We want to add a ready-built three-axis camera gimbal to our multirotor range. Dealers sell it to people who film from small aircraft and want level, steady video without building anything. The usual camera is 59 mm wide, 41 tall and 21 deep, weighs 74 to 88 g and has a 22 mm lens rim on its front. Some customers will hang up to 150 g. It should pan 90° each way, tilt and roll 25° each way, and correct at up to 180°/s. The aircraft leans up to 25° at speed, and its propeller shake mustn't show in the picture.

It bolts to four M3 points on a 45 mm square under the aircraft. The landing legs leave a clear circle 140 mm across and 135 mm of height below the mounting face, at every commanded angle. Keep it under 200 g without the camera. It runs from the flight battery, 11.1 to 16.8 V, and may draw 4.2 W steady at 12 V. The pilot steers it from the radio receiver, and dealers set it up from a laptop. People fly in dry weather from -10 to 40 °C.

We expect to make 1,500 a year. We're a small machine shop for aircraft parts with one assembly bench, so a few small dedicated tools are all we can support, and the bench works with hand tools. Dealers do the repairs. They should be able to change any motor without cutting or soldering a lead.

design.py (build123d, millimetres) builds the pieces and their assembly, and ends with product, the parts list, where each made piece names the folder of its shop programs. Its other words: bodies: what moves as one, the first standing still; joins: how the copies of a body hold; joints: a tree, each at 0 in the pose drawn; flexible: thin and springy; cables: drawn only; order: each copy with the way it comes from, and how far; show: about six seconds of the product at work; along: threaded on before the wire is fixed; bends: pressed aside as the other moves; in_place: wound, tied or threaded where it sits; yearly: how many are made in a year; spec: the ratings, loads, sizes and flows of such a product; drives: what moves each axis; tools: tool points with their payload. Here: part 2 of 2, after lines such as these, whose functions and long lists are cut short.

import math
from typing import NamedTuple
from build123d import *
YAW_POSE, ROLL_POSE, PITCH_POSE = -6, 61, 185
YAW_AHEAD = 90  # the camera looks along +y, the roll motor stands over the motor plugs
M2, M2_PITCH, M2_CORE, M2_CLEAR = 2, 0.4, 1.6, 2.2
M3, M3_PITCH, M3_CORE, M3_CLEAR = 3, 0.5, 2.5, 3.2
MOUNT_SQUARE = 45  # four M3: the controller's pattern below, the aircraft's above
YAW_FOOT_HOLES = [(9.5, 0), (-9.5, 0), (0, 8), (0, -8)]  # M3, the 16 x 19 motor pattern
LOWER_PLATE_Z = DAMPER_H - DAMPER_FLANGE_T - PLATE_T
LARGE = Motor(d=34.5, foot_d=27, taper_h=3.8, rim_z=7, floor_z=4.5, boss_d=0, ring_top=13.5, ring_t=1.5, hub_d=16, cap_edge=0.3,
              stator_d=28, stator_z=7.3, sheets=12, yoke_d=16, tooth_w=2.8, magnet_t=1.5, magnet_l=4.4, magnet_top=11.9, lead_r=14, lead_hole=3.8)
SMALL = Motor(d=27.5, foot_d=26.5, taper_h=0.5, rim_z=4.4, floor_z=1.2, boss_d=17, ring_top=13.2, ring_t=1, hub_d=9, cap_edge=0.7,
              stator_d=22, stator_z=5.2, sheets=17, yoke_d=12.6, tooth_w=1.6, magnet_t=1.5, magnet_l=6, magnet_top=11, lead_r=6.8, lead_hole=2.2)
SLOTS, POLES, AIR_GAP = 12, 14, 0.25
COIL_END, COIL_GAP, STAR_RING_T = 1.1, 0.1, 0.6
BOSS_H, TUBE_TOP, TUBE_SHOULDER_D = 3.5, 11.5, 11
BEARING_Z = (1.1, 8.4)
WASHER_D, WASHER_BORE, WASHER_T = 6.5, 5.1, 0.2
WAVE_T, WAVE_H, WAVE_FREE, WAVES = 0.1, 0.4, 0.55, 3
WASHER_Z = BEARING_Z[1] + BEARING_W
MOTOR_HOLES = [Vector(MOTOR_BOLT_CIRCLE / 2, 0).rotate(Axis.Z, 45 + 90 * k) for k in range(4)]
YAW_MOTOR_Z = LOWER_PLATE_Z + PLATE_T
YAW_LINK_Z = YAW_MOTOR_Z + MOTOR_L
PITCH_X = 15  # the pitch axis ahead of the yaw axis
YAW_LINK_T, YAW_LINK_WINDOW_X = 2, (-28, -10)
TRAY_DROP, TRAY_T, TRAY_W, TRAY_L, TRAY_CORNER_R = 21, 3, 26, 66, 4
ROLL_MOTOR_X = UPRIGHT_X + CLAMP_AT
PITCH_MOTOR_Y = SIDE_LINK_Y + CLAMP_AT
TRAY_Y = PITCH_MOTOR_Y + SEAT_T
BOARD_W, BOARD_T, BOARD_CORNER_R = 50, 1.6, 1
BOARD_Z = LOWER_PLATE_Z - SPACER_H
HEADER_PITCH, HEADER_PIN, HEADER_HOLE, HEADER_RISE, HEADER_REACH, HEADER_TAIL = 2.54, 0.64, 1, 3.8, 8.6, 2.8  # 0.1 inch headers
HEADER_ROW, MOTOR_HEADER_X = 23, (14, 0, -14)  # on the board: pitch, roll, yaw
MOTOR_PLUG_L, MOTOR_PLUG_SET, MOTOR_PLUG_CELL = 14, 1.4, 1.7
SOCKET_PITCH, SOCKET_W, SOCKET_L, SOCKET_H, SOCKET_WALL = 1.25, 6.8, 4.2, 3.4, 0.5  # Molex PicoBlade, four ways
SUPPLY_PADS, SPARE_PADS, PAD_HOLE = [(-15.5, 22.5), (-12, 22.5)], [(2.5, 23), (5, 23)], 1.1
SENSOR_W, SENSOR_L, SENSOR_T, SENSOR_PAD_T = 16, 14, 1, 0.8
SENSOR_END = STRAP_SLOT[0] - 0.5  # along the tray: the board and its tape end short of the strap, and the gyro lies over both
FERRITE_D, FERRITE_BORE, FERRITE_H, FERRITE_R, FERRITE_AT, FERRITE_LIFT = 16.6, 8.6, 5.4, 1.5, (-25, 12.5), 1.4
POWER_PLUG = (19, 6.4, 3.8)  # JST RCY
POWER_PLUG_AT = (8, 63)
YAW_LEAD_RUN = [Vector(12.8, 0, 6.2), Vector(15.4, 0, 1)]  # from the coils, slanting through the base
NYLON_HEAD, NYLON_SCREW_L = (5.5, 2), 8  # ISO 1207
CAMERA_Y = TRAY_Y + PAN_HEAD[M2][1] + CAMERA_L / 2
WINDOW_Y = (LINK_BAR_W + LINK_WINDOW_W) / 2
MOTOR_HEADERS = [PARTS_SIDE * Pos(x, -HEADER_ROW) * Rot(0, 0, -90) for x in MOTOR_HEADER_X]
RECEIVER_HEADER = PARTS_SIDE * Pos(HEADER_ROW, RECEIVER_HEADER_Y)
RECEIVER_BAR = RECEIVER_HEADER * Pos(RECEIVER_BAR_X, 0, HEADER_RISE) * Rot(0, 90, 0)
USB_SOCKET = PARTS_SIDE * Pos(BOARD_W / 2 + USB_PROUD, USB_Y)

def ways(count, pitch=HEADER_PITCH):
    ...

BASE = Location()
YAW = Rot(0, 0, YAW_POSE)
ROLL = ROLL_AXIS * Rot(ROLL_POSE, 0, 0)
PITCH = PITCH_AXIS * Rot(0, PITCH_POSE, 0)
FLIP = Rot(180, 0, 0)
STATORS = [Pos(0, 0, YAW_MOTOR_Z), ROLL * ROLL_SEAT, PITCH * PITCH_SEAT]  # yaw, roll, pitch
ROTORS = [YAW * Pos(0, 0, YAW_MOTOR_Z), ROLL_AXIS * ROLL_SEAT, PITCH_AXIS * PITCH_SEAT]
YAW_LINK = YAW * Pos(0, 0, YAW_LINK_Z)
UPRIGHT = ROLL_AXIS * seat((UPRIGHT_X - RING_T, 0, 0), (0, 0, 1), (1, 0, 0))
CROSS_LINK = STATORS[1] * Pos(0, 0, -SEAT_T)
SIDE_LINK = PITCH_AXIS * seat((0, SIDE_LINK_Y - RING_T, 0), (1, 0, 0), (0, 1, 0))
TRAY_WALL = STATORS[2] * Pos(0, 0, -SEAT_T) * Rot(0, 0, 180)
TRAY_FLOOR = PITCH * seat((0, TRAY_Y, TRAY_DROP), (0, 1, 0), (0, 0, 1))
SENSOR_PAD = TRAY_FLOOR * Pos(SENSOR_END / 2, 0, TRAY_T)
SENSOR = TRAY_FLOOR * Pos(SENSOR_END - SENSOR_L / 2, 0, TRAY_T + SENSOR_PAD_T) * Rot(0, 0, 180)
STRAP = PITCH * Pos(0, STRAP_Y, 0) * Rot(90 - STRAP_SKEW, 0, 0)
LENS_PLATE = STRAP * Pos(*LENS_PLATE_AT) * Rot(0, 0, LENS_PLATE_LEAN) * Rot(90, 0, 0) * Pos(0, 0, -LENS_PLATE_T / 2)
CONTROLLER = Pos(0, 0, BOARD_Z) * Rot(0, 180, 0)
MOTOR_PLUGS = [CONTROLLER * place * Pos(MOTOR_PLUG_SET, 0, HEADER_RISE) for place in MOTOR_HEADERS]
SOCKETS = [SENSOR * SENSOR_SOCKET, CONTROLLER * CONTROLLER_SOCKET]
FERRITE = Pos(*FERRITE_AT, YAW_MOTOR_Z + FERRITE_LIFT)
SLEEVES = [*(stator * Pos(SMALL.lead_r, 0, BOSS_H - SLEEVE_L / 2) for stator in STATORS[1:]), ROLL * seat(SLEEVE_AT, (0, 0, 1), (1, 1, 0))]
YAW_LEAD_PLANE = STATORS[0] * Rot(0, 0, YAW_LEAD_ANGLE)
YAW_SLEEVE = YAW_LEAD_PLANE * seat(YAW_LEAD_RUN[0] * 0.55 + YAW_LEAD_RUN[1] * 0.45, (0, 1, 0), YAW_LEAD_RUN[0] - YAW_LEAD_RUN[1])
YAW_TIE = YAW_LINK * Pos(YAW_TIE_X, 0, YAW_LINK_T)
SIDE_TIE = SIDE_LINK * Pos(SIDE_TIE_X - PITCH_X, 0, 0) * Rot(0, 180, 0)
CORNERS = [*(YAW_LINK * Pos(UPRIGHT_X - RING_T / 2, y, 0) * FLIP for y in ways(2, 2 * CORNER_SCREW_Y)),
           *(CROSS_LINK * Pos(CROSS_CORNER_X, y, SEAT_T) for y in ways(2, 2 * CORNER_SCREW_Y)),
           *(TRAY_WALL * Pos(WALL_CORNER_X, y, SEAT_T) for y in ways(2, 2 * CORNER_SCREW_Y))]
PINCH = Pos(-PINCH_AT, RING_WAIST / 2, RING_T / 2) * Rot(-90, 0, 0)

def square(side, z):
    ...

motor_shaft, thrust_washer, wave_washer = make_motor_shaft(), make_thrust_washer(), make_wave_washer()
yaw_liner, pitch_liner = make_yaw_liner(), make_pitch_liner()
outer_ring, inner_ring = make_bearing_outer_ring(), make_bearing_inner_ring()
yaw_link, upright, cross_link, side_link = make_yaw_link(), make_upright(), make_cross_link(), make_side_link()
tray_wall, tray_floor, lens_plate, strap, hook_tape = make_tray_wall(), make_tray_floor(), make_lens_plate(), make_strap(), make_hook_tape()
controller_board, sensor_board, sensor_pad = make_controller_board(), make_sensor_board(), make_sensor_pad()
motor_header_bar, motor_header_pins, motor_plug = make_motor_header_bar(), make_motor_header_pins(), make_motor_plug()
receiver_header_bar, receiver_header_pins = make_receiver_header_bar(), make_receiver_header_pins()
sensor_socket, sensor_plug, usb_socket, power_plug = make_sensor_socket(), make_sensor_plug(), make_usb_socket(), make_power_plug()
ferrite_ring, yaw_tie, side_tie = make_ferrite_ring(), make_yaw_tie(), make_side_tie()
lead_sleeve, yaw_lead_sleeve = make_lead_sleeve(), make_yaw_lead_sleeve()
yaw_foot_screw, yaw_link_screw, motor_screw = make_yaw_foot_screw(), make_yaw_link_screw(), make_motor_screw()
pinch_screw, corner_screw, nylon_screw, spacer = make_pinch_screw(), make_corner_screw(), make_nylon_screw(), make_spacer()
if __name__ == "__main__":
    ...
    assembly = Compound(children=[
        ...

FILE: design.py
        *[stator * Pos(0, 0, z) * outer_ring for stator in STATORS for z in BEARING_Z],  # Bearing outer ring
        *[rotor * Pos(0, 0, z) * inner_ring for rotor in ROTORS for z in BEARING_Z],  # Bearing inner ring
        *[rotor * Pos(0, 0, WASHER_Z) * thrust_washer for rotor in ROTORS],  # Thrust washer
        *[rotor * Pos(0, 0, WASHER_Z + WASHER_T) * wave_washer for rotor in ROTORS],  # Wave washer
        ROTORS[0] * yaw_liner,  # Yaw liner-1
        ROTORS[2] * pitch_liner,  # Pitch liner-1
        YAW_LINK * yaw_link,  # Yaw link-1
        UPRIGHT * upright,  # Upright-1
        CROSS_LINK * cross_link,  # Cross link-1
        SIDE_LINK * side_link,  # Side link-1
        TRAY_WALL * tray_wall,  # Tray wall-1
        TRAY_FLOOR * tray_floor,  # Tray floor-1
        LENS_PLATE * lens_plate,  # Lens plate-1
        STRAP * strap,  # Strap-1
        STRAP * hook_tape,  # Hook tape-1
        CONTROLLER * controller_board,  # Controller board-1
        SENSOR * sensor_board,  # Sensor board-1
        SENSOR_PAD * sensor_pad,  # Sensor pad-1
        *[CONTROLLER * place * motor_header_bar for place in MOTOR_HEADERS],  # Motor header bar
        *[CONTROLLER * place * motor_header_pins for place in MOTOR_HEADERS],  # Motor header pins
        CONTROLLER * RECEIVER_BAR * receiver_header_bar,  # Receiver header bar-1
        CONTROLLER * RECEIVER_HEADER * receiver_header_pins,  # Receiver header pins-1
        CONTROLLER * USB_SOCKET * usb_socket,  # USB socket-1
        *[place * motor_plug for place in MOTOR_PLUGS],  # Motor plug
        *[place * sensor_socket for place in SOCKETS],  # Sensor socket
        *[place * sensor_plug for place in SOCKETS],  # Sensor plug
        Pos(*POWER_PLUG_AT) * power_plug,  # Power plug-1
        FERRITE * ferrite_ring,  # Ferrite ring-1
        *[place * lead_sleeve for place in SLEEVES],  # Lead sleeve
        YAW_SLEEVE * yaw_lead_sleeve,  # Yaw lead sleeve-1
        YAW_TIE * yaw_tie,  # Yaw tie-1
        SIDE_TIE * side_tie,  # Side tie-1
        *[Pos(x, y, LOWER_PLATE_Z) * FLIP * yaw_foot_screw for x, y in YAW_FOOT_HOLES],  # Yaw foot screw
        *[YAW_LINK * Pos(hole) * Pos(0, 0, YAW_LINK_T) * yaw_link_screw for hole in MOTOR_HOLES],  # Yaw link screw
        *[link * Pos(hole) * FLIP * motor_screw for link in (CROSS_LINK, TRAY_WALL) for hole in MOTOR_HOLES],  # Motor screw
        *[link * PINCH * pinch_screw for link in (UPRIGHT, SIDE_LINK)],  # Pinch screw
        *[place * corner_screw for place in CORNERS],  # Corner screw
        *[place * FLIP * nylon_screw for place in square(MOUNT_SQUARE, BOARD_Z - BOARD_T)],  # Nylon screw
        *[place * spacer for place in square(MOUNT_SQUARE, BOARD_Z)],  # Spacer
    ])


# ---------------------------------------------------------------- the product

def point(frame, x=0, y=0, z=0):
    return [round(v, 3) for v in (frame * Pos(x, y, z)).position]


def way(frame, x=0, y=0, z=0):
    return [round(v, 5) for v in (frame * Pos(x, y, z)).position - frame.position]


def copies(name, count, first=1):
    return [f"{name}-{k}" for k in range(first, first + count)]


def put(names, frame=BASE, travel=20, x=0, y=0, z=0):
    return {"put": [names] if isinstance(names, str) else names, "from": way(frame, x, y, z), "travel": travel}


class Parts(NamedTuple):
    """The copies of one motor."""
    base: str
    sheets: list
    winding: str
    sleeve: str
    cap: str
    ring: str
    magnets: list
    shaft: str
    outer: list
    inner: list
    washer: str
    spring: str

    def stator(self):
        return [self.base, *self.sheets, self.winding, self.sleeve, *self.outer]

    def rotor(self):
        return [self.cap, self.ring, *self.magnets, self.shaft, *self.inner, self.washer, self.spring]


def motor_parts(k):
    common = f"Motor shaft-{k + 1}", copies("Bearing outer ring", 2, 2 * k + 1), copies("Bearing inner ring", 2, 2 * k + 1), f"Thrust washer-{k + 1}", f"Wave washer-{k + 1}"
    if k == 0:
        return Parts("Yaw motor base-1", copies("Yaw lamination", LARGE.sheets), "Yaw winding-1", "Yaw lead sleeve-1", "Yaw motor cap-1", "Yaw flux ring-1", copies("Yaw magnet", POLES), *common)
    return Parts(f"Motor base-{k}", copies("Lamination", SMALL.sheets, (k - 1) * SMALL.sheets + 1), f"Winding-{k}", f"Lead sleeve-{k}", f"Motor cap-{k}", f"Flux ring-{k}",
                 copies("Magnet", POLES, (k - 1) * POLES + 1), *common)


def motor_joins(p):
    stator = [*([lower, upper, "glue"] for lower, upper in zip(p.sheets, p.sheets[1:])), [p.winding, p.sheets[0], "tie"], *([sheet, p.base, "glue"] for sheet in p.sheets)]
    # The flux ring goes on wet, with anaerobic retaining compound on the bare skirt and comb
    bell = [[p.ring, p.cap, "press"], [p.ring, p.cap, "glue"], *([arc, p.ring, "glue"] for arc in p.magnets)]
    return [*stator, *bell, *([ring, p.base, "press"] for ring in p.outer), *([ring, p.shaft, "glue"] for ring in p.inner), [p.shaft, p.cap, "press"]]


def motor_steps(name, p, frame):
    """The stator is stacked, bonded, coated, wound and given its lead by itself. The bell is pressed on last, with the shaft's head on the anvil."""
    stator = [{"put": [p.sheets[0]]}, *(put(sheet, frame, z=1) for sheet in p.sheets[1:]), {"put": [p.winding], "in_place": "wound"}]
    bell = [{"put": [p.cap]}, put(p.ring, frame, z=-1), put(p.magnets, frame, z=-1)]
    return {"group": name, "steps": [
        {"put": [p.base]}, put([p.outer[0], p.inner[0]], frame, z=-1), put([p.outer[1], p.inner[1]], frame, z=1), put(p.sleeve, frame, z=1),
        {"group": f"{name} stator", "steps": stator}, put(f"@{name} stator", frame, z=1),
        put(p.shaft, frame, z=-1), put(p.washer, frame, z=1), put(p.spring, frame, z=1),
        {"group": f"{name} bell", "steps": bell}, put(f"@{name} bell", frame, z=1)]}


MOTORS = YAW_MOTOR, ROLL_MOTOR, PITCH_MOTOR = [motor_parts(k) for k in range(3)]
ANODISED = {"material": "aluminium 6061-T6", "finish": "#1c1d22 anodised"}
SHEET = {"material": "aluminium 5052-H32", "finish": "#1c1d22 anodised"}
BEARING = {"bought": "ball bearing MR85ZZ 5 x 8 x 2.5", "material": "bearing steel 100Cr6", "finish": "steel"}
HEADER = "right-angle pin header, {} ways, 2.54 mm pitch, 3 A"
SLEEVE = {"bought": "heat-shrink sleeve 2.4 mm, shrunk", "material": "polyolefin", "finish": "black plastic", "grams": 0.01, "flexible": True}
LINER = {"material": "PTFE", "finish": "white plastic", "grams": 0.1, "flexible": True}
TIE = {"bought": "cable tie 2.5 x 100, nylon, 80 N", "material": "pa66", "finish": "black plastic", "grams": 0.1, "flexible": True}


def male(d, pitch, length):
    return [{"male": True, "d": d, "pitch": pitch, "from": [0, 0, 0], "to": [0, 0, -length]}]


class Stop(NamedTuple):
    """A corner of a lead's way. With across, its wires lie side by side, that far apart; without, they are bunched."""
    body: str
    at: Vector
    radius: float
    across: Vector


def stops(body, frame, *corners):
    """Corners (x, y, z), then a bend radius and the step from wire to wire where they are wanted."""
    return [Stop(body, Vector(point(frame, *c[:3])), c[3] if len(c) > 3 else 0, Vector(way(frame, *c[4])) if len(c) > 4 else None) for c in corners]


def bent(route, corners, least):
    """A wire's points and headings where each bend begins and ends."""
    legs = [b - a for a, b in zip(corners, corners[1:])]
    cuts = [0, *(max(1, max(stop.radius, least) * math.tan(math.radians(u.get_angle(v) / 2))) for stop, u, v in zip(route[1:], legs, legs[1:])), 0]
    room = [1, *(leg.length / max(a + b, leg.length) for leg, a, b in zip(legs, cuts, cuts[1:])), 1]
    cuts = [cut * min(before, after) for cut, before, after in zip(cuts, room, room[1:])]
    through = []
    for k, leg in enumerate(legs):
        heading = leg.normalized()
        ends = [(route[k].body, corners[k] + heading * cuts[k]), (route[k + 1].body, corners[k + 1] - heading * cuts[k + 1])]
        if leg.length - cuts[k] - cuts[k + 1] < 0.8:
            ends = [ends[k == len(legs) - 1]]
        through += [[body, [round(v, 2) for v in at], [round(v, 3) for v in heading]] for body, at in ends]
    return through


def lead(d, colours, route, twist=0):
    """The wires of one lead, side by side or bunched along its route; twist is in degrees a millimetre."""
    spread, side, strands = (d / 2 + WIRE_AIR) / math.sin(math.pi / len(colours)), Vector(1, 2, 3), []
    for before, stop, after in zip([route[0], *route], route, [*route[1:], route[-1]]):
        legs = [leg.normalized() for leg in (stop.at - before.at, after.at - stop.at) if leg.length]
        arrival, heading = Axis((0, 0, 0), legs[0]), (legs[0] + legs[-1]).normalized()
        turn = 0 if before.across else min(twist * (stop.at - before.at).length, MOST_TWIST)
        side = stop.across.cross(legs[0]) if stop.across else side.rotate(arrival, turn)
        side = (side - legs[0] * side.dot(legs[0])).normalized()
        bunch = [side.rotate(arrival, 360 * step / len(colours)) * spread for step in ways(len(colours), 1)]
        mitred = [spot - legs[0] * (spot.dot(heading) / legs[0].dot(heading)) for spot in bunch]
        strands.append([stop.at + (stop.across * step if stop.across else spot) for step, spot in zip(ways(len(colours), 1), mitred)])
        side -= heading * (2 * side.dot(heading))
    return [{"d": d, "finish": INSULATION[colour], "through": bent(route, corners, 3.5 * d)} for colour, corners in zip(colours, zip(*strands))]


# Fine-stranded wire. Bunched, the sensor lead is 1.75 across and a motor lead 1.35: all three need a circle of 3.2 in the
# yaw liner's 3.7, and fill 30% of it.
SENSOR_WIRE, MOTOR_WIRE, YAW_WIRE, SUPPLY_WIRE = 0.7, 0.6, 0.9, 1.5  # 32, 32, 30 and 22 AWG
INSULATION = {"red": "#d8262c plastic", "yellow": "#e8c62a plastic", "white": "white plastic", "black": "black plastic"}
WIRE_AIR, SENSOR_TWIST, MOST_TWIST = 0.02, 3.5, 45
SOCKET_ROW, HEADER_STEP, FLAT_STEP = (SOCKET_PITCH, 0, 0), (HEADER_PITCH, 0, 0), SENSOR_WIRE + 2 * WIRE_AIR
SENSOR_PLUG_Y, SENSOR_PLUG_Z = TRAY_Y + SENSOR_END - SENSOR_L, TRAY_DROP + TRAY_T + SENSOR_PAD_T + SENSOR_T + SOCKET_H / 2
ON_WALL = TRAY_Y + 0.85  # leads on the tray wall, below the tops of its screw heads
IN_PITCH_SHAFT = 0.75, -0.8  # sensor and motor lead, from the axis
IN_YAW_SHAFT = (0.72, 0), (-0.7, 0.72), (-0.7, -0.72)  # sensor, pitch and roll lead
YAW_SHAFT_TOP, YAW_SHAFT_FOOT = YAW_LINK_Z - 1, YAW_MOTOR_Z + 2
PIN_Z = BOARD_Z - BOARD_T - HEADER_RISE
STAR_Z = SMALL.stator_z - STAR_RING_T - 0.2
WINDOW = -WINDOW_Y
FERRITE_TURNS = [22, 18, 18, 24, 36, 50, 66, 84, 97, 104, 110, 118, 128, 142, 162, 192, 222, 244, 254, 258]  # round the ring, at each eighth of a turn


def ferrite_turns():
    """Up through the ring, over it, down outside and back under it, twice."""
    middle, reach = (FERRITE_D + FERRITE_BORE) / 4, 3.65
    spots = [Vector(reach, 0).rotate(Axis.Z, 202.5 - 45 * k) for k in range(len(FERRITE_TURNS))]
    return [stop for turn, spot in zip(FERRITE_TURNS, spots)
            for stop in stops("base", FERRITE * Rot(0, 0, turn), (middle + spot.X, 0, FERRITE_H / 2 + spot.Y, reach, (0, FLAT_STEP, 0)))]


def into_plug(x, out=2.4, rise=5):
    """Thicker wire needs a wider bend, further out from the plug and higher."""
    end = -HEADER_ROW - MOTOR_PLUG_SET - MOTOR_PLUG_L
    return stops("base", BASE, (x, end - out, PIN_Z + rise, 0, HEADER_STEP), (x, end - out, PIN_Z, 0, HEADER_STEP), (x, end + 4, PIN_Z, 0, HEADER_STEP))


def through_yaw_shaft(spot, z):
    """From a height over the yaw link down through the liner."""
    return [*stops("yaw", YAW, (*spot, z), (*spot, YAW_SHAFT_TOP)), *stops("base", YAW, (*spot, YAW_SHAFT_FOOT))]


def along_yaw_arm(spot):
    """A motor lead from its free loop through the upright's window, under the tie and into the yaw shaft."""
    y = spot[1]
    return [*stops("yaw", YAW, (-44 - y, WINDOW + y, 51.5, 6), (-28.5, WINDOW + y, 51, 4), (-24.5, y, 37.8), (-12, y, 37.8, 10), (-6, y, 39.6, 6)), *through_yaw_shaft(spot, 39.6)]


# The leads twist in the lined yaw and pitch shafts, and cross the roll joint in free loops.
SENSOR_LEAD = [
    *stops("pitch", PITCH, (0, SENSOR_PLUG_Y + 0.8, SENSOR_PLUG_Z, 0, SOCKET_ROW), (0, -25.6, SENSOR_PLUG_Z, 0, SOCKET_ROW), (0, -25.2, 21, 0, (FLAT_STEP, 0, 0)),
           (0, ON_WALL, 13, 0, (FLAT_STEP, 0, 0)), (0, ON_WALL, IN_PITCH_SHAFT[0] - 0.4, 0, (FLAT_STEP, 0, 0)), (0, -22, IN_PITCH_SHAFT[0] - 0.4, 0, (FLAT_STEP, 0, 0))),
    *stops("roll", ROLL, (PITCH_X, -33, -IN_PITCH_SHAFT[0]), (PITCH_X, -38.6, -IN_PITCH_SHAFT[0]), (3, -37.7, -0.9, 10), (-4, -33.1, -0.8, 8), (-12.5, -33.1, -0.8, 4),
           (-18, -39, 2.5, 4), (-22, -33, 13, 8)),
    *stops("yaw", YAW, (-29.5, -35, 79, 4), (-38.5, -15, 63.5, 8), (-39.5, WINDOW, 54.3), (-26.8, WINDOW, 54), (-23.5, 0, 39.3), (-12, 0, 39.3, 10), (-6, 0, 41.3, 6)),
    *through_yaw_shaft(IN_YAW_SHAFT[0], 41.3),
    *stops("base", YAW, (*IN_YAW_SHAFT[0], 15.6)),
    *stops("base", BASE, (-1, 3.6, 15.6), (-11, 11.5, 16), (-16, 16, 20.6, 0, (0.1, FLAT_STEP, 0)), (-20.3, 15, 20.6, 0, (-0.3, 0.7, 0))),
    *ferrite_turns(),
    *stops("base", BASE, (-27, -1, 28, 5), (-28.5, -7.5, 23.5), (-32, -0.5, BOARD_Z + SOCKET_H / 2, 0, (0, -SOCKET_PITCH, 0)),
           (-BOARD_W / 2 + 0.8, 0, BOARD_Z + SOCKET_H / 2, 0, (0, -SOCKET_PITCH, 0))),
]
PITCH_LEAD = [
    *stops("pitch", PITCH, (0, PITCH_MOTOR_Y - STAR_Z, -SMALL.lead_r), (0, ON_WALL, -SMALL.lead_r), (0, ON_WALL, IN_PITCH_SHAFT[1]), (0, -22, IN_PITCH_SHAFT[1])),
    *stops("roll", ROLL, (PITCH_X, -33, -IN_PITCH_SHAFT[1]), (PITCH_X, -38.6, -IN_PITCH_SHAFT[1]), (3, -37.5, 0.9, 10), (-4, -32.9, 0.9, 8), (-25.3, -32.9, 0.9)),
    *stops("yaw", YAW, (-27, -22.5, 74.2, 7), (-40, -18.5, 74.2, 8)), *along_yaw_arm(IN_YAW_SHAFT[1]),
    *stops("base", YAW, (*IN_YAW_SHAFT[1], 17)), *stops("base", BASE, (-4.5, -1.5, 17), (-7, -5.5, 17), (-17, -18, 16.7, 8), (-17.5, -27, 16.7, 8)), *into_plug(-MOTOR_HEADER_X[0]),
]
ROLL_LEAD = [
    *stops("roll", ROLL, (ROLL_MOTOR_X - STAR_Z, -SMALL.lead_r, 0), (-16.5, -SMALL.lead_r, 0), (-16.5, -10.7, 0), (-25.5, -19.7, 0), (-26.8, -27, 4.5)),
    *stops("yaw", YAW, (-28, -22.5, 72.4, 6), (-39, -18.5, 72.4, 7)), *along_yaw_arm(IN_YAW_SHAFT[2]),
    *stops("base", YAW, (*IN_YAW_SHAFT[2], 16)), *stops("base", BASE, (-4.2, -5.8, 16), (-4.2, -27, 15.9, 8)), *into_plug(-MOTOR_HEADER_X[1]),
]
YAW_LEAD = [
    *stops("base", YAW_LEAD_PLANE, tuple(YAW_LEAD_RUN[0]), (*YAW_LEAD_RUN[1], 4), (15.6, 0, -4.1)),
    *stops("base", BASE, (8, -18, 15.9, 6), (9.3, -27, 15.9, 6)), *into_plug(-MOTOR_HEADER_X[2], 3.4, 6.5),
]
SUPPLY_X, SUPPLY_STEP = -(SUPPLY_PADS[0][0] + SUPPLY_PADS[1][0]) / 2, (SUPPLY_PADS[1][0] - SUPPLY_PADS[0][0], 0, 0)
SUPPLY_LEAD = stops("base", BASE, (SUPPLY_X, SUPPLY_PADS[0][1], BOARD_Z - BOARD_T, 0, SUPPLY_STEP), (SUPPLY_X, SUPPLY_PADS[0][1], 5.2, 6.5, SUPPLY_STEP),
                    (16, 37, 6.5, 0, (2, 0, 0)), (24, 52, 22, 8, (1.5, -0.6, 0)), (22, POWER_PLUG_AT[1], POWER_PLUG[2] / 2, 7, (0, -HEADER_PITCH, 0)),
                    (POWER_PLUG_AT[0] - 4, POWER_PLUG_AT[1], POWER_PLUG[2] / 2, 0, (0, -HEADER_PITCH, 0)))

# Supply rails
#   VBAT  11.1 to 16.8 V from the aircraft's battery, 0.35 A steady and 0.6 A peak: red plug, supply lead, pads J1, 1.5 A fuse F1, reverse-polarity diode D1
#   +3V3  regulator U2 from VBAT, 0.06 A: processor U1, on-board sensor U3, status lights, and the camera sensor
# Loads and inputs
#   yaw motor      bridge U6, header J4, red, white and black lead through the lower plate, 0.4 A peak
#   roll motor     bridge U5, header J3, black lead through the cross link, the upright and the yaw shaft, 0.43 A peak
#   pitch motor    bridge U4, header J2, black lead through the pitch shaft, the upright and the yaw shaft, 0.43 A peak
#   camera sensor  I2C on socket J7, four-wire lead through the ferrite ring and the yaw and pitch shafts, 4 mA
#   receiver       header J5: pitch, roll, yaw and mode pulses, and ground
#   set-up         USB socket J6, with TVS array U7 on its data pair and its 5 V, which also feeds U2; pads J8 for a mode button
# Each bridge (2.5 A) has a shunt and a comparator that hold its winding to 0.49 A, without the processor.
# It has no brake, encoder, switch or stop button: pulling the red plug cuts the drives.
CABLES = [
    *lead(SENSOR_WIRE, ("red", "black", "white", "yellow"), SENSOR_LEAD, SENSOR_TWIST),
    *lead(MOTOR_WIRE, ("black",) * 3, PITCH_LEAD),
    *lead(MOTOR_WIRE, ("black",) * 3, ROLL_LEAD),
    *lead(YAW_WIRE, ("red", "white", "black"), YAW_LEAD),
    *lead(SUPPLY_WIRE, ("black", "red"), SUPPLY_LEAD),
]

product = {
    "name": "Three-axis brushless camera gimbal",
    "yearly": 1500,
    "pieces": {
        "Damper plate": {"folder": "damper_plate", **SHEET},
        "Damper": {"folder": "damper", "material": "silicone", "finish": "#35373d rubber"},
        "Safety cord": {"bought": "flat braided nylon cord 2 x 0.6, 100 N, knotted into a loop", "material": "nylon fabric", "finish": "black fabric", "grams": 0.1, "flexible": True},
        "Yaw motor base": {"folder": "yaw_motor_base", **ANODISED},
        "Yaw motor cap": {"folder": "yaw_motor_cap", **ANODISED},
        "Yaw flux ring": {"folder": "yaw_flux_ring", "material": "mild steel S235", "finish": "blackened steel"},
        "Yaw lamination": {"folder": "yaw_lamination", "material": "electrical steel M270-35A", "finish": "steel"},
        "Yaw winding": {"bought": "motor winding, enamelled copper wire 0.18, 12 coils of 100 turns in star, 9 ohm, 17 V 0.45 A", "material": "copper", "finish": "copper", "grams": 4.7},
        "Yaw magnet": {"bought": "arc magnet N42, R14.25 x 1.5 x 4.4, nickel plated", "material": "neodymium", "finish": "nickel", "grams": 0.27},
        "Motor base": {"folder": "motor_base", **ANODISED},
        "Motor cap": {"folder": "motor_cap", **ANODISED},
        "Flux ring": {"folder": "flux_ring", "material": "mild steel S235", "finish": "blackened steel"},
        "Lamination": {"folder": "lamination", "material": "electrical steel M270-35A", "finish": "steel"},
        "Winding": {"bought": "motor winding, enamelled copper wire 0.15, 12 coils of 100 turns in star, 15 ohm, 17 V 0.45 A", "material": "copper", "finish": "copper", "grams": 3.6},
        "Magnet": {"bought": "arc magnet N42, R11.25 x 1.5 x 6, nickel plated", "material": "neodymium", "finish": "nickel", "grams": 0.29},
        "Motor shaft": {"folder": "motor_shaft", "material": "stainless steel 420", "finish": "stainless steel"},
        "Bearing outer ring": {**BEARING, "grams": 0.22},
        "Bearing inner ring": {**BEARING, "grams": 0.1},
        "Thrust washer": {"bought": "brass shim washer 5.1 x 6.5 x 0.2", "material": "brass", "finish": "brass", "grams": 0.02},
        "Wave washer": {"bought": f"wave spring washer {WASHER_BORE} x {WASHER_D} x {WAVE_T}, free height {WAVE_FREE}, 5 N at {WAVE_H}", "material": "spring steel",
                        "finish": "steel", "grams": 0.01, "flexible": True},
        "Yaw liner": {"bought": "PTFE sleeving 3.7 x 0.2, 17 long, slit, ends flared", **LINER},
        "Pitch liner": {"bought": "PTFE sleeving 3.7 x 0.2, 15 long, slit, ends flared", **LINER},
        "Yaw link": {"folder": "yaw_link", **ANODISED},
        "Upright": {"folder": "upright", **ANODISED},
        "Cross link": {"folder": "cross_link", **ANODISED},
        "Side link": {"folder": "side_link", **ANODISED},
        "Tray wall": {"folder": "tray_wall", **ANODISED},
        "Tray floor": {"folder": "tray_floor", **ANODISED},
        "Lens plate": {"folder": "lens_plate", **SHEET},
        "Strap": {"bought": "hook-and-loop strap 20 mm, loop tape with a sewn eye", "material": "nylon fabric", "finish": "#3f7fe6 fabric", "grams": 1.3, "flexible": True},
        "Hook tape": {"bought": "hook tape 20 mm", "material": "nylon fabric", "finish": "black fabric", "grams": 0.3, "flexible": True},
        "Controller board": {"folder": "controller_board", "material": "FR4", "finish": "black plastic"},
        "Sensor board": {"folder": "sensor_board", "material": "FR4", "finish": "blue plastic"},
        "Sensor pad": {"bought": "double-sided acrylic foam tape 0.8 mm", "material": "foam", "finish": "grey plastic", "grams": 0.08},
        "Motor header bar": {"bought": HEADER.format(3), "material": "PBT", "finish": "black plastic", "grams": 0.06},
        "Motor header pins": {"bought": HEADER.format(3), "material": "brass", "finish": "tin", "grams": 0.16},
        "Receiver header bar": {"bought": HEADER.format(5), "material": "PBT", "finish": "black plastic", "grams": 0.1},
        "Receiver header pins": {"bought": HEADER.format(5), "material": "brass", "finish": "tin", "grams": 0.27},
        "USB socket": {"bought": "USB mini-B socket, surface mount", "material": "plated brass", "finish": "nickel", "grams": 0.7},
        "Motor plug": {"bought": "crimp plug, 3 ways, 2.54 mm pitch, 3 A", "material": "PBT", "finish": "black plastic", "grams": 0.35},
        "Sensor socket": {"bought": "Molex PicoBlade socket 53261-0471, 4 ways, 1 A", "material": "PA6", "finish": "white plastic", "grams": 0.15},
        "Sensor plug": {"bought": "Molex PicoBlade plug 51021-0400, 4 ways, 1 A", "material": "PA6", "finish": "white plastic", "grams": 0.08},
        "Power plug": {"bought": "JST RCY power plug, 2 ways, 3 A", "material": "PA6", "finish": "#d8262c plastic", "grams": 0.5},
        "Ferrite ring": {"bought": "ferrite ring T16 x 9 x 5, coated", "material": "ferrite", "finish": "#4fb37f paint", "grams": 3.3},
        "Lead sleeve": SLEEVE,
        "Yaw lead sleeve": {**SLEEVE, "bought": "heat-shrink sleeve 3.2 mm, shrunk"},
        "Yaw tie": TIE,
        "Side tie": TIE,
        "Yaw foot screw": {"bought": "ISO7045 M3x6", "finish": "blackened steel"},
        "Yaw link screw": {"bought": "ISO7045 M2x5", "finish": "blackened steel"},
        "Motor screw": {"bought": "ISO7045 M2x6", "finish": "blackened steel"},
        "Pinch screw": {"bought": "ISO7045 M2x10", "finish": "blackened steel"},
        "Corner screw": {"bought": "button head socket screw M2 x 6", "material": "steel", "finish": "blackened steel", "grams": 0.19, "threads": male(M2, M2_PITCH, 6)},
        "Nylon screw": {"bought": "nylon cheese head screw M3 x 8", "material": "PA6", "finish": "white plastic", "grams": 0.11, "threads": male(M3, M3_PITCH, NYLON_SCREW_L)},
        "Spacer": {"bought": "round spacer M3 x 4, bore 3.2, outside 7, nylon", "material": "PA6", "finish": "white plastic", "grams": 0.14},
    },
    "bodies": {
        "base": ["Damper plate-1", "Damper plate-2", *YAW_MOTOR.stator()],
        "yaw": [*YAW_MOTOR.rotor(), "Yaw liner-1", "Yaw link-1", *copies("Yaw link screw", 4), "Upright-1", *copies("Corner screw", 2), "Pinch screw-1", "Yaw tie-1", *ROLL_MOTOR.rotor()],
        "roll": [*ROLL_MOTOR.stator(), "Cross link-1", *copies("Motor screw", 4), "Side link-1", *copies("Corner screw", 2, 3), "Pinch screw-2", "Side tie-1", "Lead sleeve-3",
                 *PITCH_MOTOR.rotor(), "Pitch liner-1"],
        "pitch": [*PITCH_MOTOR.stator(), "Tray wall-1", *copies("Motor screw", 4, 5), "Tray floor-1", *copies("Corner screw", 2, 5),
                  "Sensor pad-1", "Sensor board-1", "Sensor socket-1", "Sensor plug-1", "Lens plate-1", "Strap-1", "Hook tape-1"],
    },
    # A damper's flange is pulled through its ear like a grommet, and the plugs hold by the friction of their contacts: snap and press
    "joins": [
        *(join for motor in MOTORS for join in motor_joins(motor)),
        *([rubber, plate, "snap"] for rubber in copies("Damper", 4) for plate in copies("Damper plate", 2)),
        *([cord, plate, "tie"] for cord in copies("Safety cord", 2) for plate in copies("Damper plate", 2)),
        ["Yaw liner-1", YAW_MOTOR.shaft, "snap"], ["Pitch liner-1", PITCH_MOTOR.shaft, "snap"],
        ["Upright-1", "Flux ring-1", "clamp"], ["Side link-1", "Flux ring-2", "clamp"],
        ["Sensor pad-1", "Tray floor-1", "glue"], ["Sensor board-1", "Sensor pad-1", "glue"], ["Sensor socket-1", "Sensor board-1", "solder"],
        *([part, "Controller board-1", "solder"] for part in (*copies("Motor header pins", 3), "Receiver header pins-1", "USB socket-1", "Sensor socket-2")),
        *([f"Motor header bar-{k}", f"Motor header pins-{k}", "press"] for k in (1, 2, 3)), ["Receiver header bar-1", "Receiver header pins-1", "press"],
        *([f"Motor plug-{k}", f"Motor header pins-{k}", "press"] for k in (1, 2, 3)),
        *([f"Sensor plug-{k}", f"Sensor socket-{k}", "press"] for k in (1, 2)),
        ["Yaw tie-1", "Yaw link-1", "tie"], ["Side tie-1", "Side link-1", "tie"],
        ["Strap-1", "Lens plate-1", "linked"], ["Hook tape-1", "Strap-1", "sew"],
    ],
    # Commanded travel is 90 degrees of yaw and 25 of roll and pitch to each side of level; the ranges reach on to the unpowered pose.
    # The sensors find level for roll and pitch. Yaw has no home or stop: it is set ahead by hand before the plug goes in, and counted from there.
    "joints": [
        {"name": "yaw", "type": "hinge", "on": "base", "moves": "yaw", "at": point(STATORS[0], z=TUBE_TOP / 2), "axis": [0, 0, 1], "range": [0, YAW_AHEAD + 90 - YAW_POSE]},
        {"name": "roll", "type": "hinge", "on": "yaw", "moves": "roll", "at": point(STATORS[1], z=TUBE_TOP / 2), "axis": way(YAW, x=1), "range": [-30 - ROLL_POSE, 0]},
        {"name": "pitch", "type": "hinge", "on": "roll", "moves": "pitch", "at": point(STATORS[2], z=TUBE_TOP / 2), "axis": way(ROLL, y=1), "range": [0, 360 + 25 - PITCH_POSE]},
    ],
    # Direct drives: 0.057 N m/A on yaw, at 0.2 A steady and 0.4 A peak; 0.07 N m/A on roll and pitch, at 0.215 and 0.43 A.
    "drives": [
        {"joint": "yaw", "by": [YAW_MOTOR.winding, YAW_MOTOR.magnets[0]], "rated": 0.0114, "peak": 0.023, "speed": 180, "brake": False},
        {"joint": "roll", "by": [ROLL_MOTOR.magnets[0], ROLL_MOTOR.winding], "rated": 0.015, "peak": 0.03, "speed": 180, "brake": False},
        {"joint": "pitch", "by": [PITCH_MOTOR.magnets[0], PITCH_MOTOR.winding], "rated": 0.015, "peak": 0.03, "speed": 180, "brake": False},
    ],
    "bends": [[band, part] for band in ("Strap-1", "Hook tape-1") for part in ("Cross link-1", *copies("Motor screw", 4))],
    "tools": [{"on": "Tray floor-1", "at": point(PITCH, y=CAMERA_Y), "payload_kg": 0.15}],
    "cables": CABLES,
    # Each wire is cut, crimped and tested first. Its contact, 1.7 across at most, is threaded through the liners and the ferrite ring, and
    # latches into its cell of the plug afterwards; a needle in the latch window frees it again, so that no lead is cut to change a motor.
    "order": [
        {"put": ["Damper plate-2"]},
        motor_steps("yaw motor", YAW_MOTOR, STATORS[0]), put("@yaw motor", z=1), put(copies("Yaw foot screw", 4), z=-1),
        {"group": "yaw arm", "steps": [{"put": ["Yaw link-1"]}, put("Upright-1", z=1), put(copies("Corner screw", 2), z=-1)]},
        put("@yaw arm", z=1), put(copies("Yaw link screw", 4), z=1), put("Yaw liner-1", z=1),
        {"group": "roll arm", "steps": [
            {"put": ["Cross link-1"]},
            motor_steps("roll motor", ROLL_MOTOR, STATORS[1]), put("@roll motor", CROSS_LINK, z=1), put(copies("Motor screw", 4), CROSS_LINK, z=-1),
            put("Side link-1", CROSS_LINK, z=-1), put(copies("Corner screw", 2, 3), CROSS_LINK, z=1),
            {"group": "tray", "steps": [
                {"put": ["Tray wall-1"]},
                motor_steps("pitch motor", PITCH_MOTOR, STATORS[2]), put("@pitch motor", TRAY_WALL, z=1), put(copies("Motor screw", 4, 5), TRAY_WALL, z=-1),
                put("Pitch liner-1", TRAY_WALL, z=1), put("Tray floor-1", TRAY_WALL, z=-1), put(copies("Corner screw", 2, 5), TRAY_WALL, z=1),
                put("Sensor pad-1", SENSOR, z=1), put("Sensor board-1", SENSOR, z=1), put("Sensor socket-1", SENSOR, z=1), put("Sensor plug-1", SENSOR, x=1)]},
            put("@tray", SIDE_LINK, z=1), put("Pinch screw-2", SIDE_LINK, y=1)]},
        put("@roll arm", UPRIGHT, z=1), put("Pinch screw-1", UPRIGHT, y=1),
        put("Lead sleeve-3", SLEEVES[2], 8, z=1), {"put": ["Yaw tie-1", "Side tie-1"], "in_place": "tied"},
        {"put": ["Ferrite ring-1"], "from": [-1, 0, 0], "travel": 20},
        put(copies("Spacer", 4), z=-1),
        {"group": "controller", "steps": [
            {"put": ["Controller board-1"]}, put("Sensor socket-2", z=1), put("USB socket-1", z=-1),
            *(put([f"Motor header bar-{k}", f"Motor header pins-{k}"], z=-1) for k in (1, 2, 3)), put(["Receiver header bar-1", "Receiver header pins-1"], z=-1)]},
        put("@controller", z=-1), put(copies("Nylon screw", 4), z=-1),
        put(copies("Motor plug", 3), y=-1), put("Sensor plug-2", x=-1), put("Power plug-1", z=1),
        put(copies("Damper", 4), z=-1), put("Damper plate-1", z=-1),
        {"put": copies("Safety cord", 2), "in_place": "tied"},
        {"put": ["Strap-1"], "in_place": "threaded"}, {"put": ["Lens plate-1"], "along": "Strap-1"}, put("Hook tape-1", STRAP, x=-1),
    ],
    "show": [
        {"move": {"pitch": 360 - PITCH_POSE, "yaw": 30}, "seconds": 1.3},
        {"move": {"roll": -ROLL_POSE, "yaw": YAW_AHEAD - YAW_POSE}, "seconds": 1},
        {"move": {"yaw": YAW_AHEAD + 70 - YAW_POSE, "pitch": 360 - 25 - PITCH_POSE, "roll": 20 - ROLL_POSE}, "seconds": 1.2},
        {"move": {"yaw": YAW_AHEAD - 70 - YAW_POSE, "pitch": 360 - PITCH_POSE, "roll": -20 - ROLL_POSE}, "seconds": 1.6},
        {"move": {"yaw": YAW_AHEAD - YAW_POSE, "pitch": 360 - 15 - PITCH_POSE, "roll": -ROLL_POSE}, "seconds": 1},
    ],
    # In flight it hangs from the top plate, the other way up.
    "spec": {"grams": 195, "volts": 12, "watts": 4.2, "mates": [["Damper plate-1", f"holes {MOUNT_SQUARE}"]], "loads": [{"on": "Tray floor-1", "newtons": 1.5}]},
}
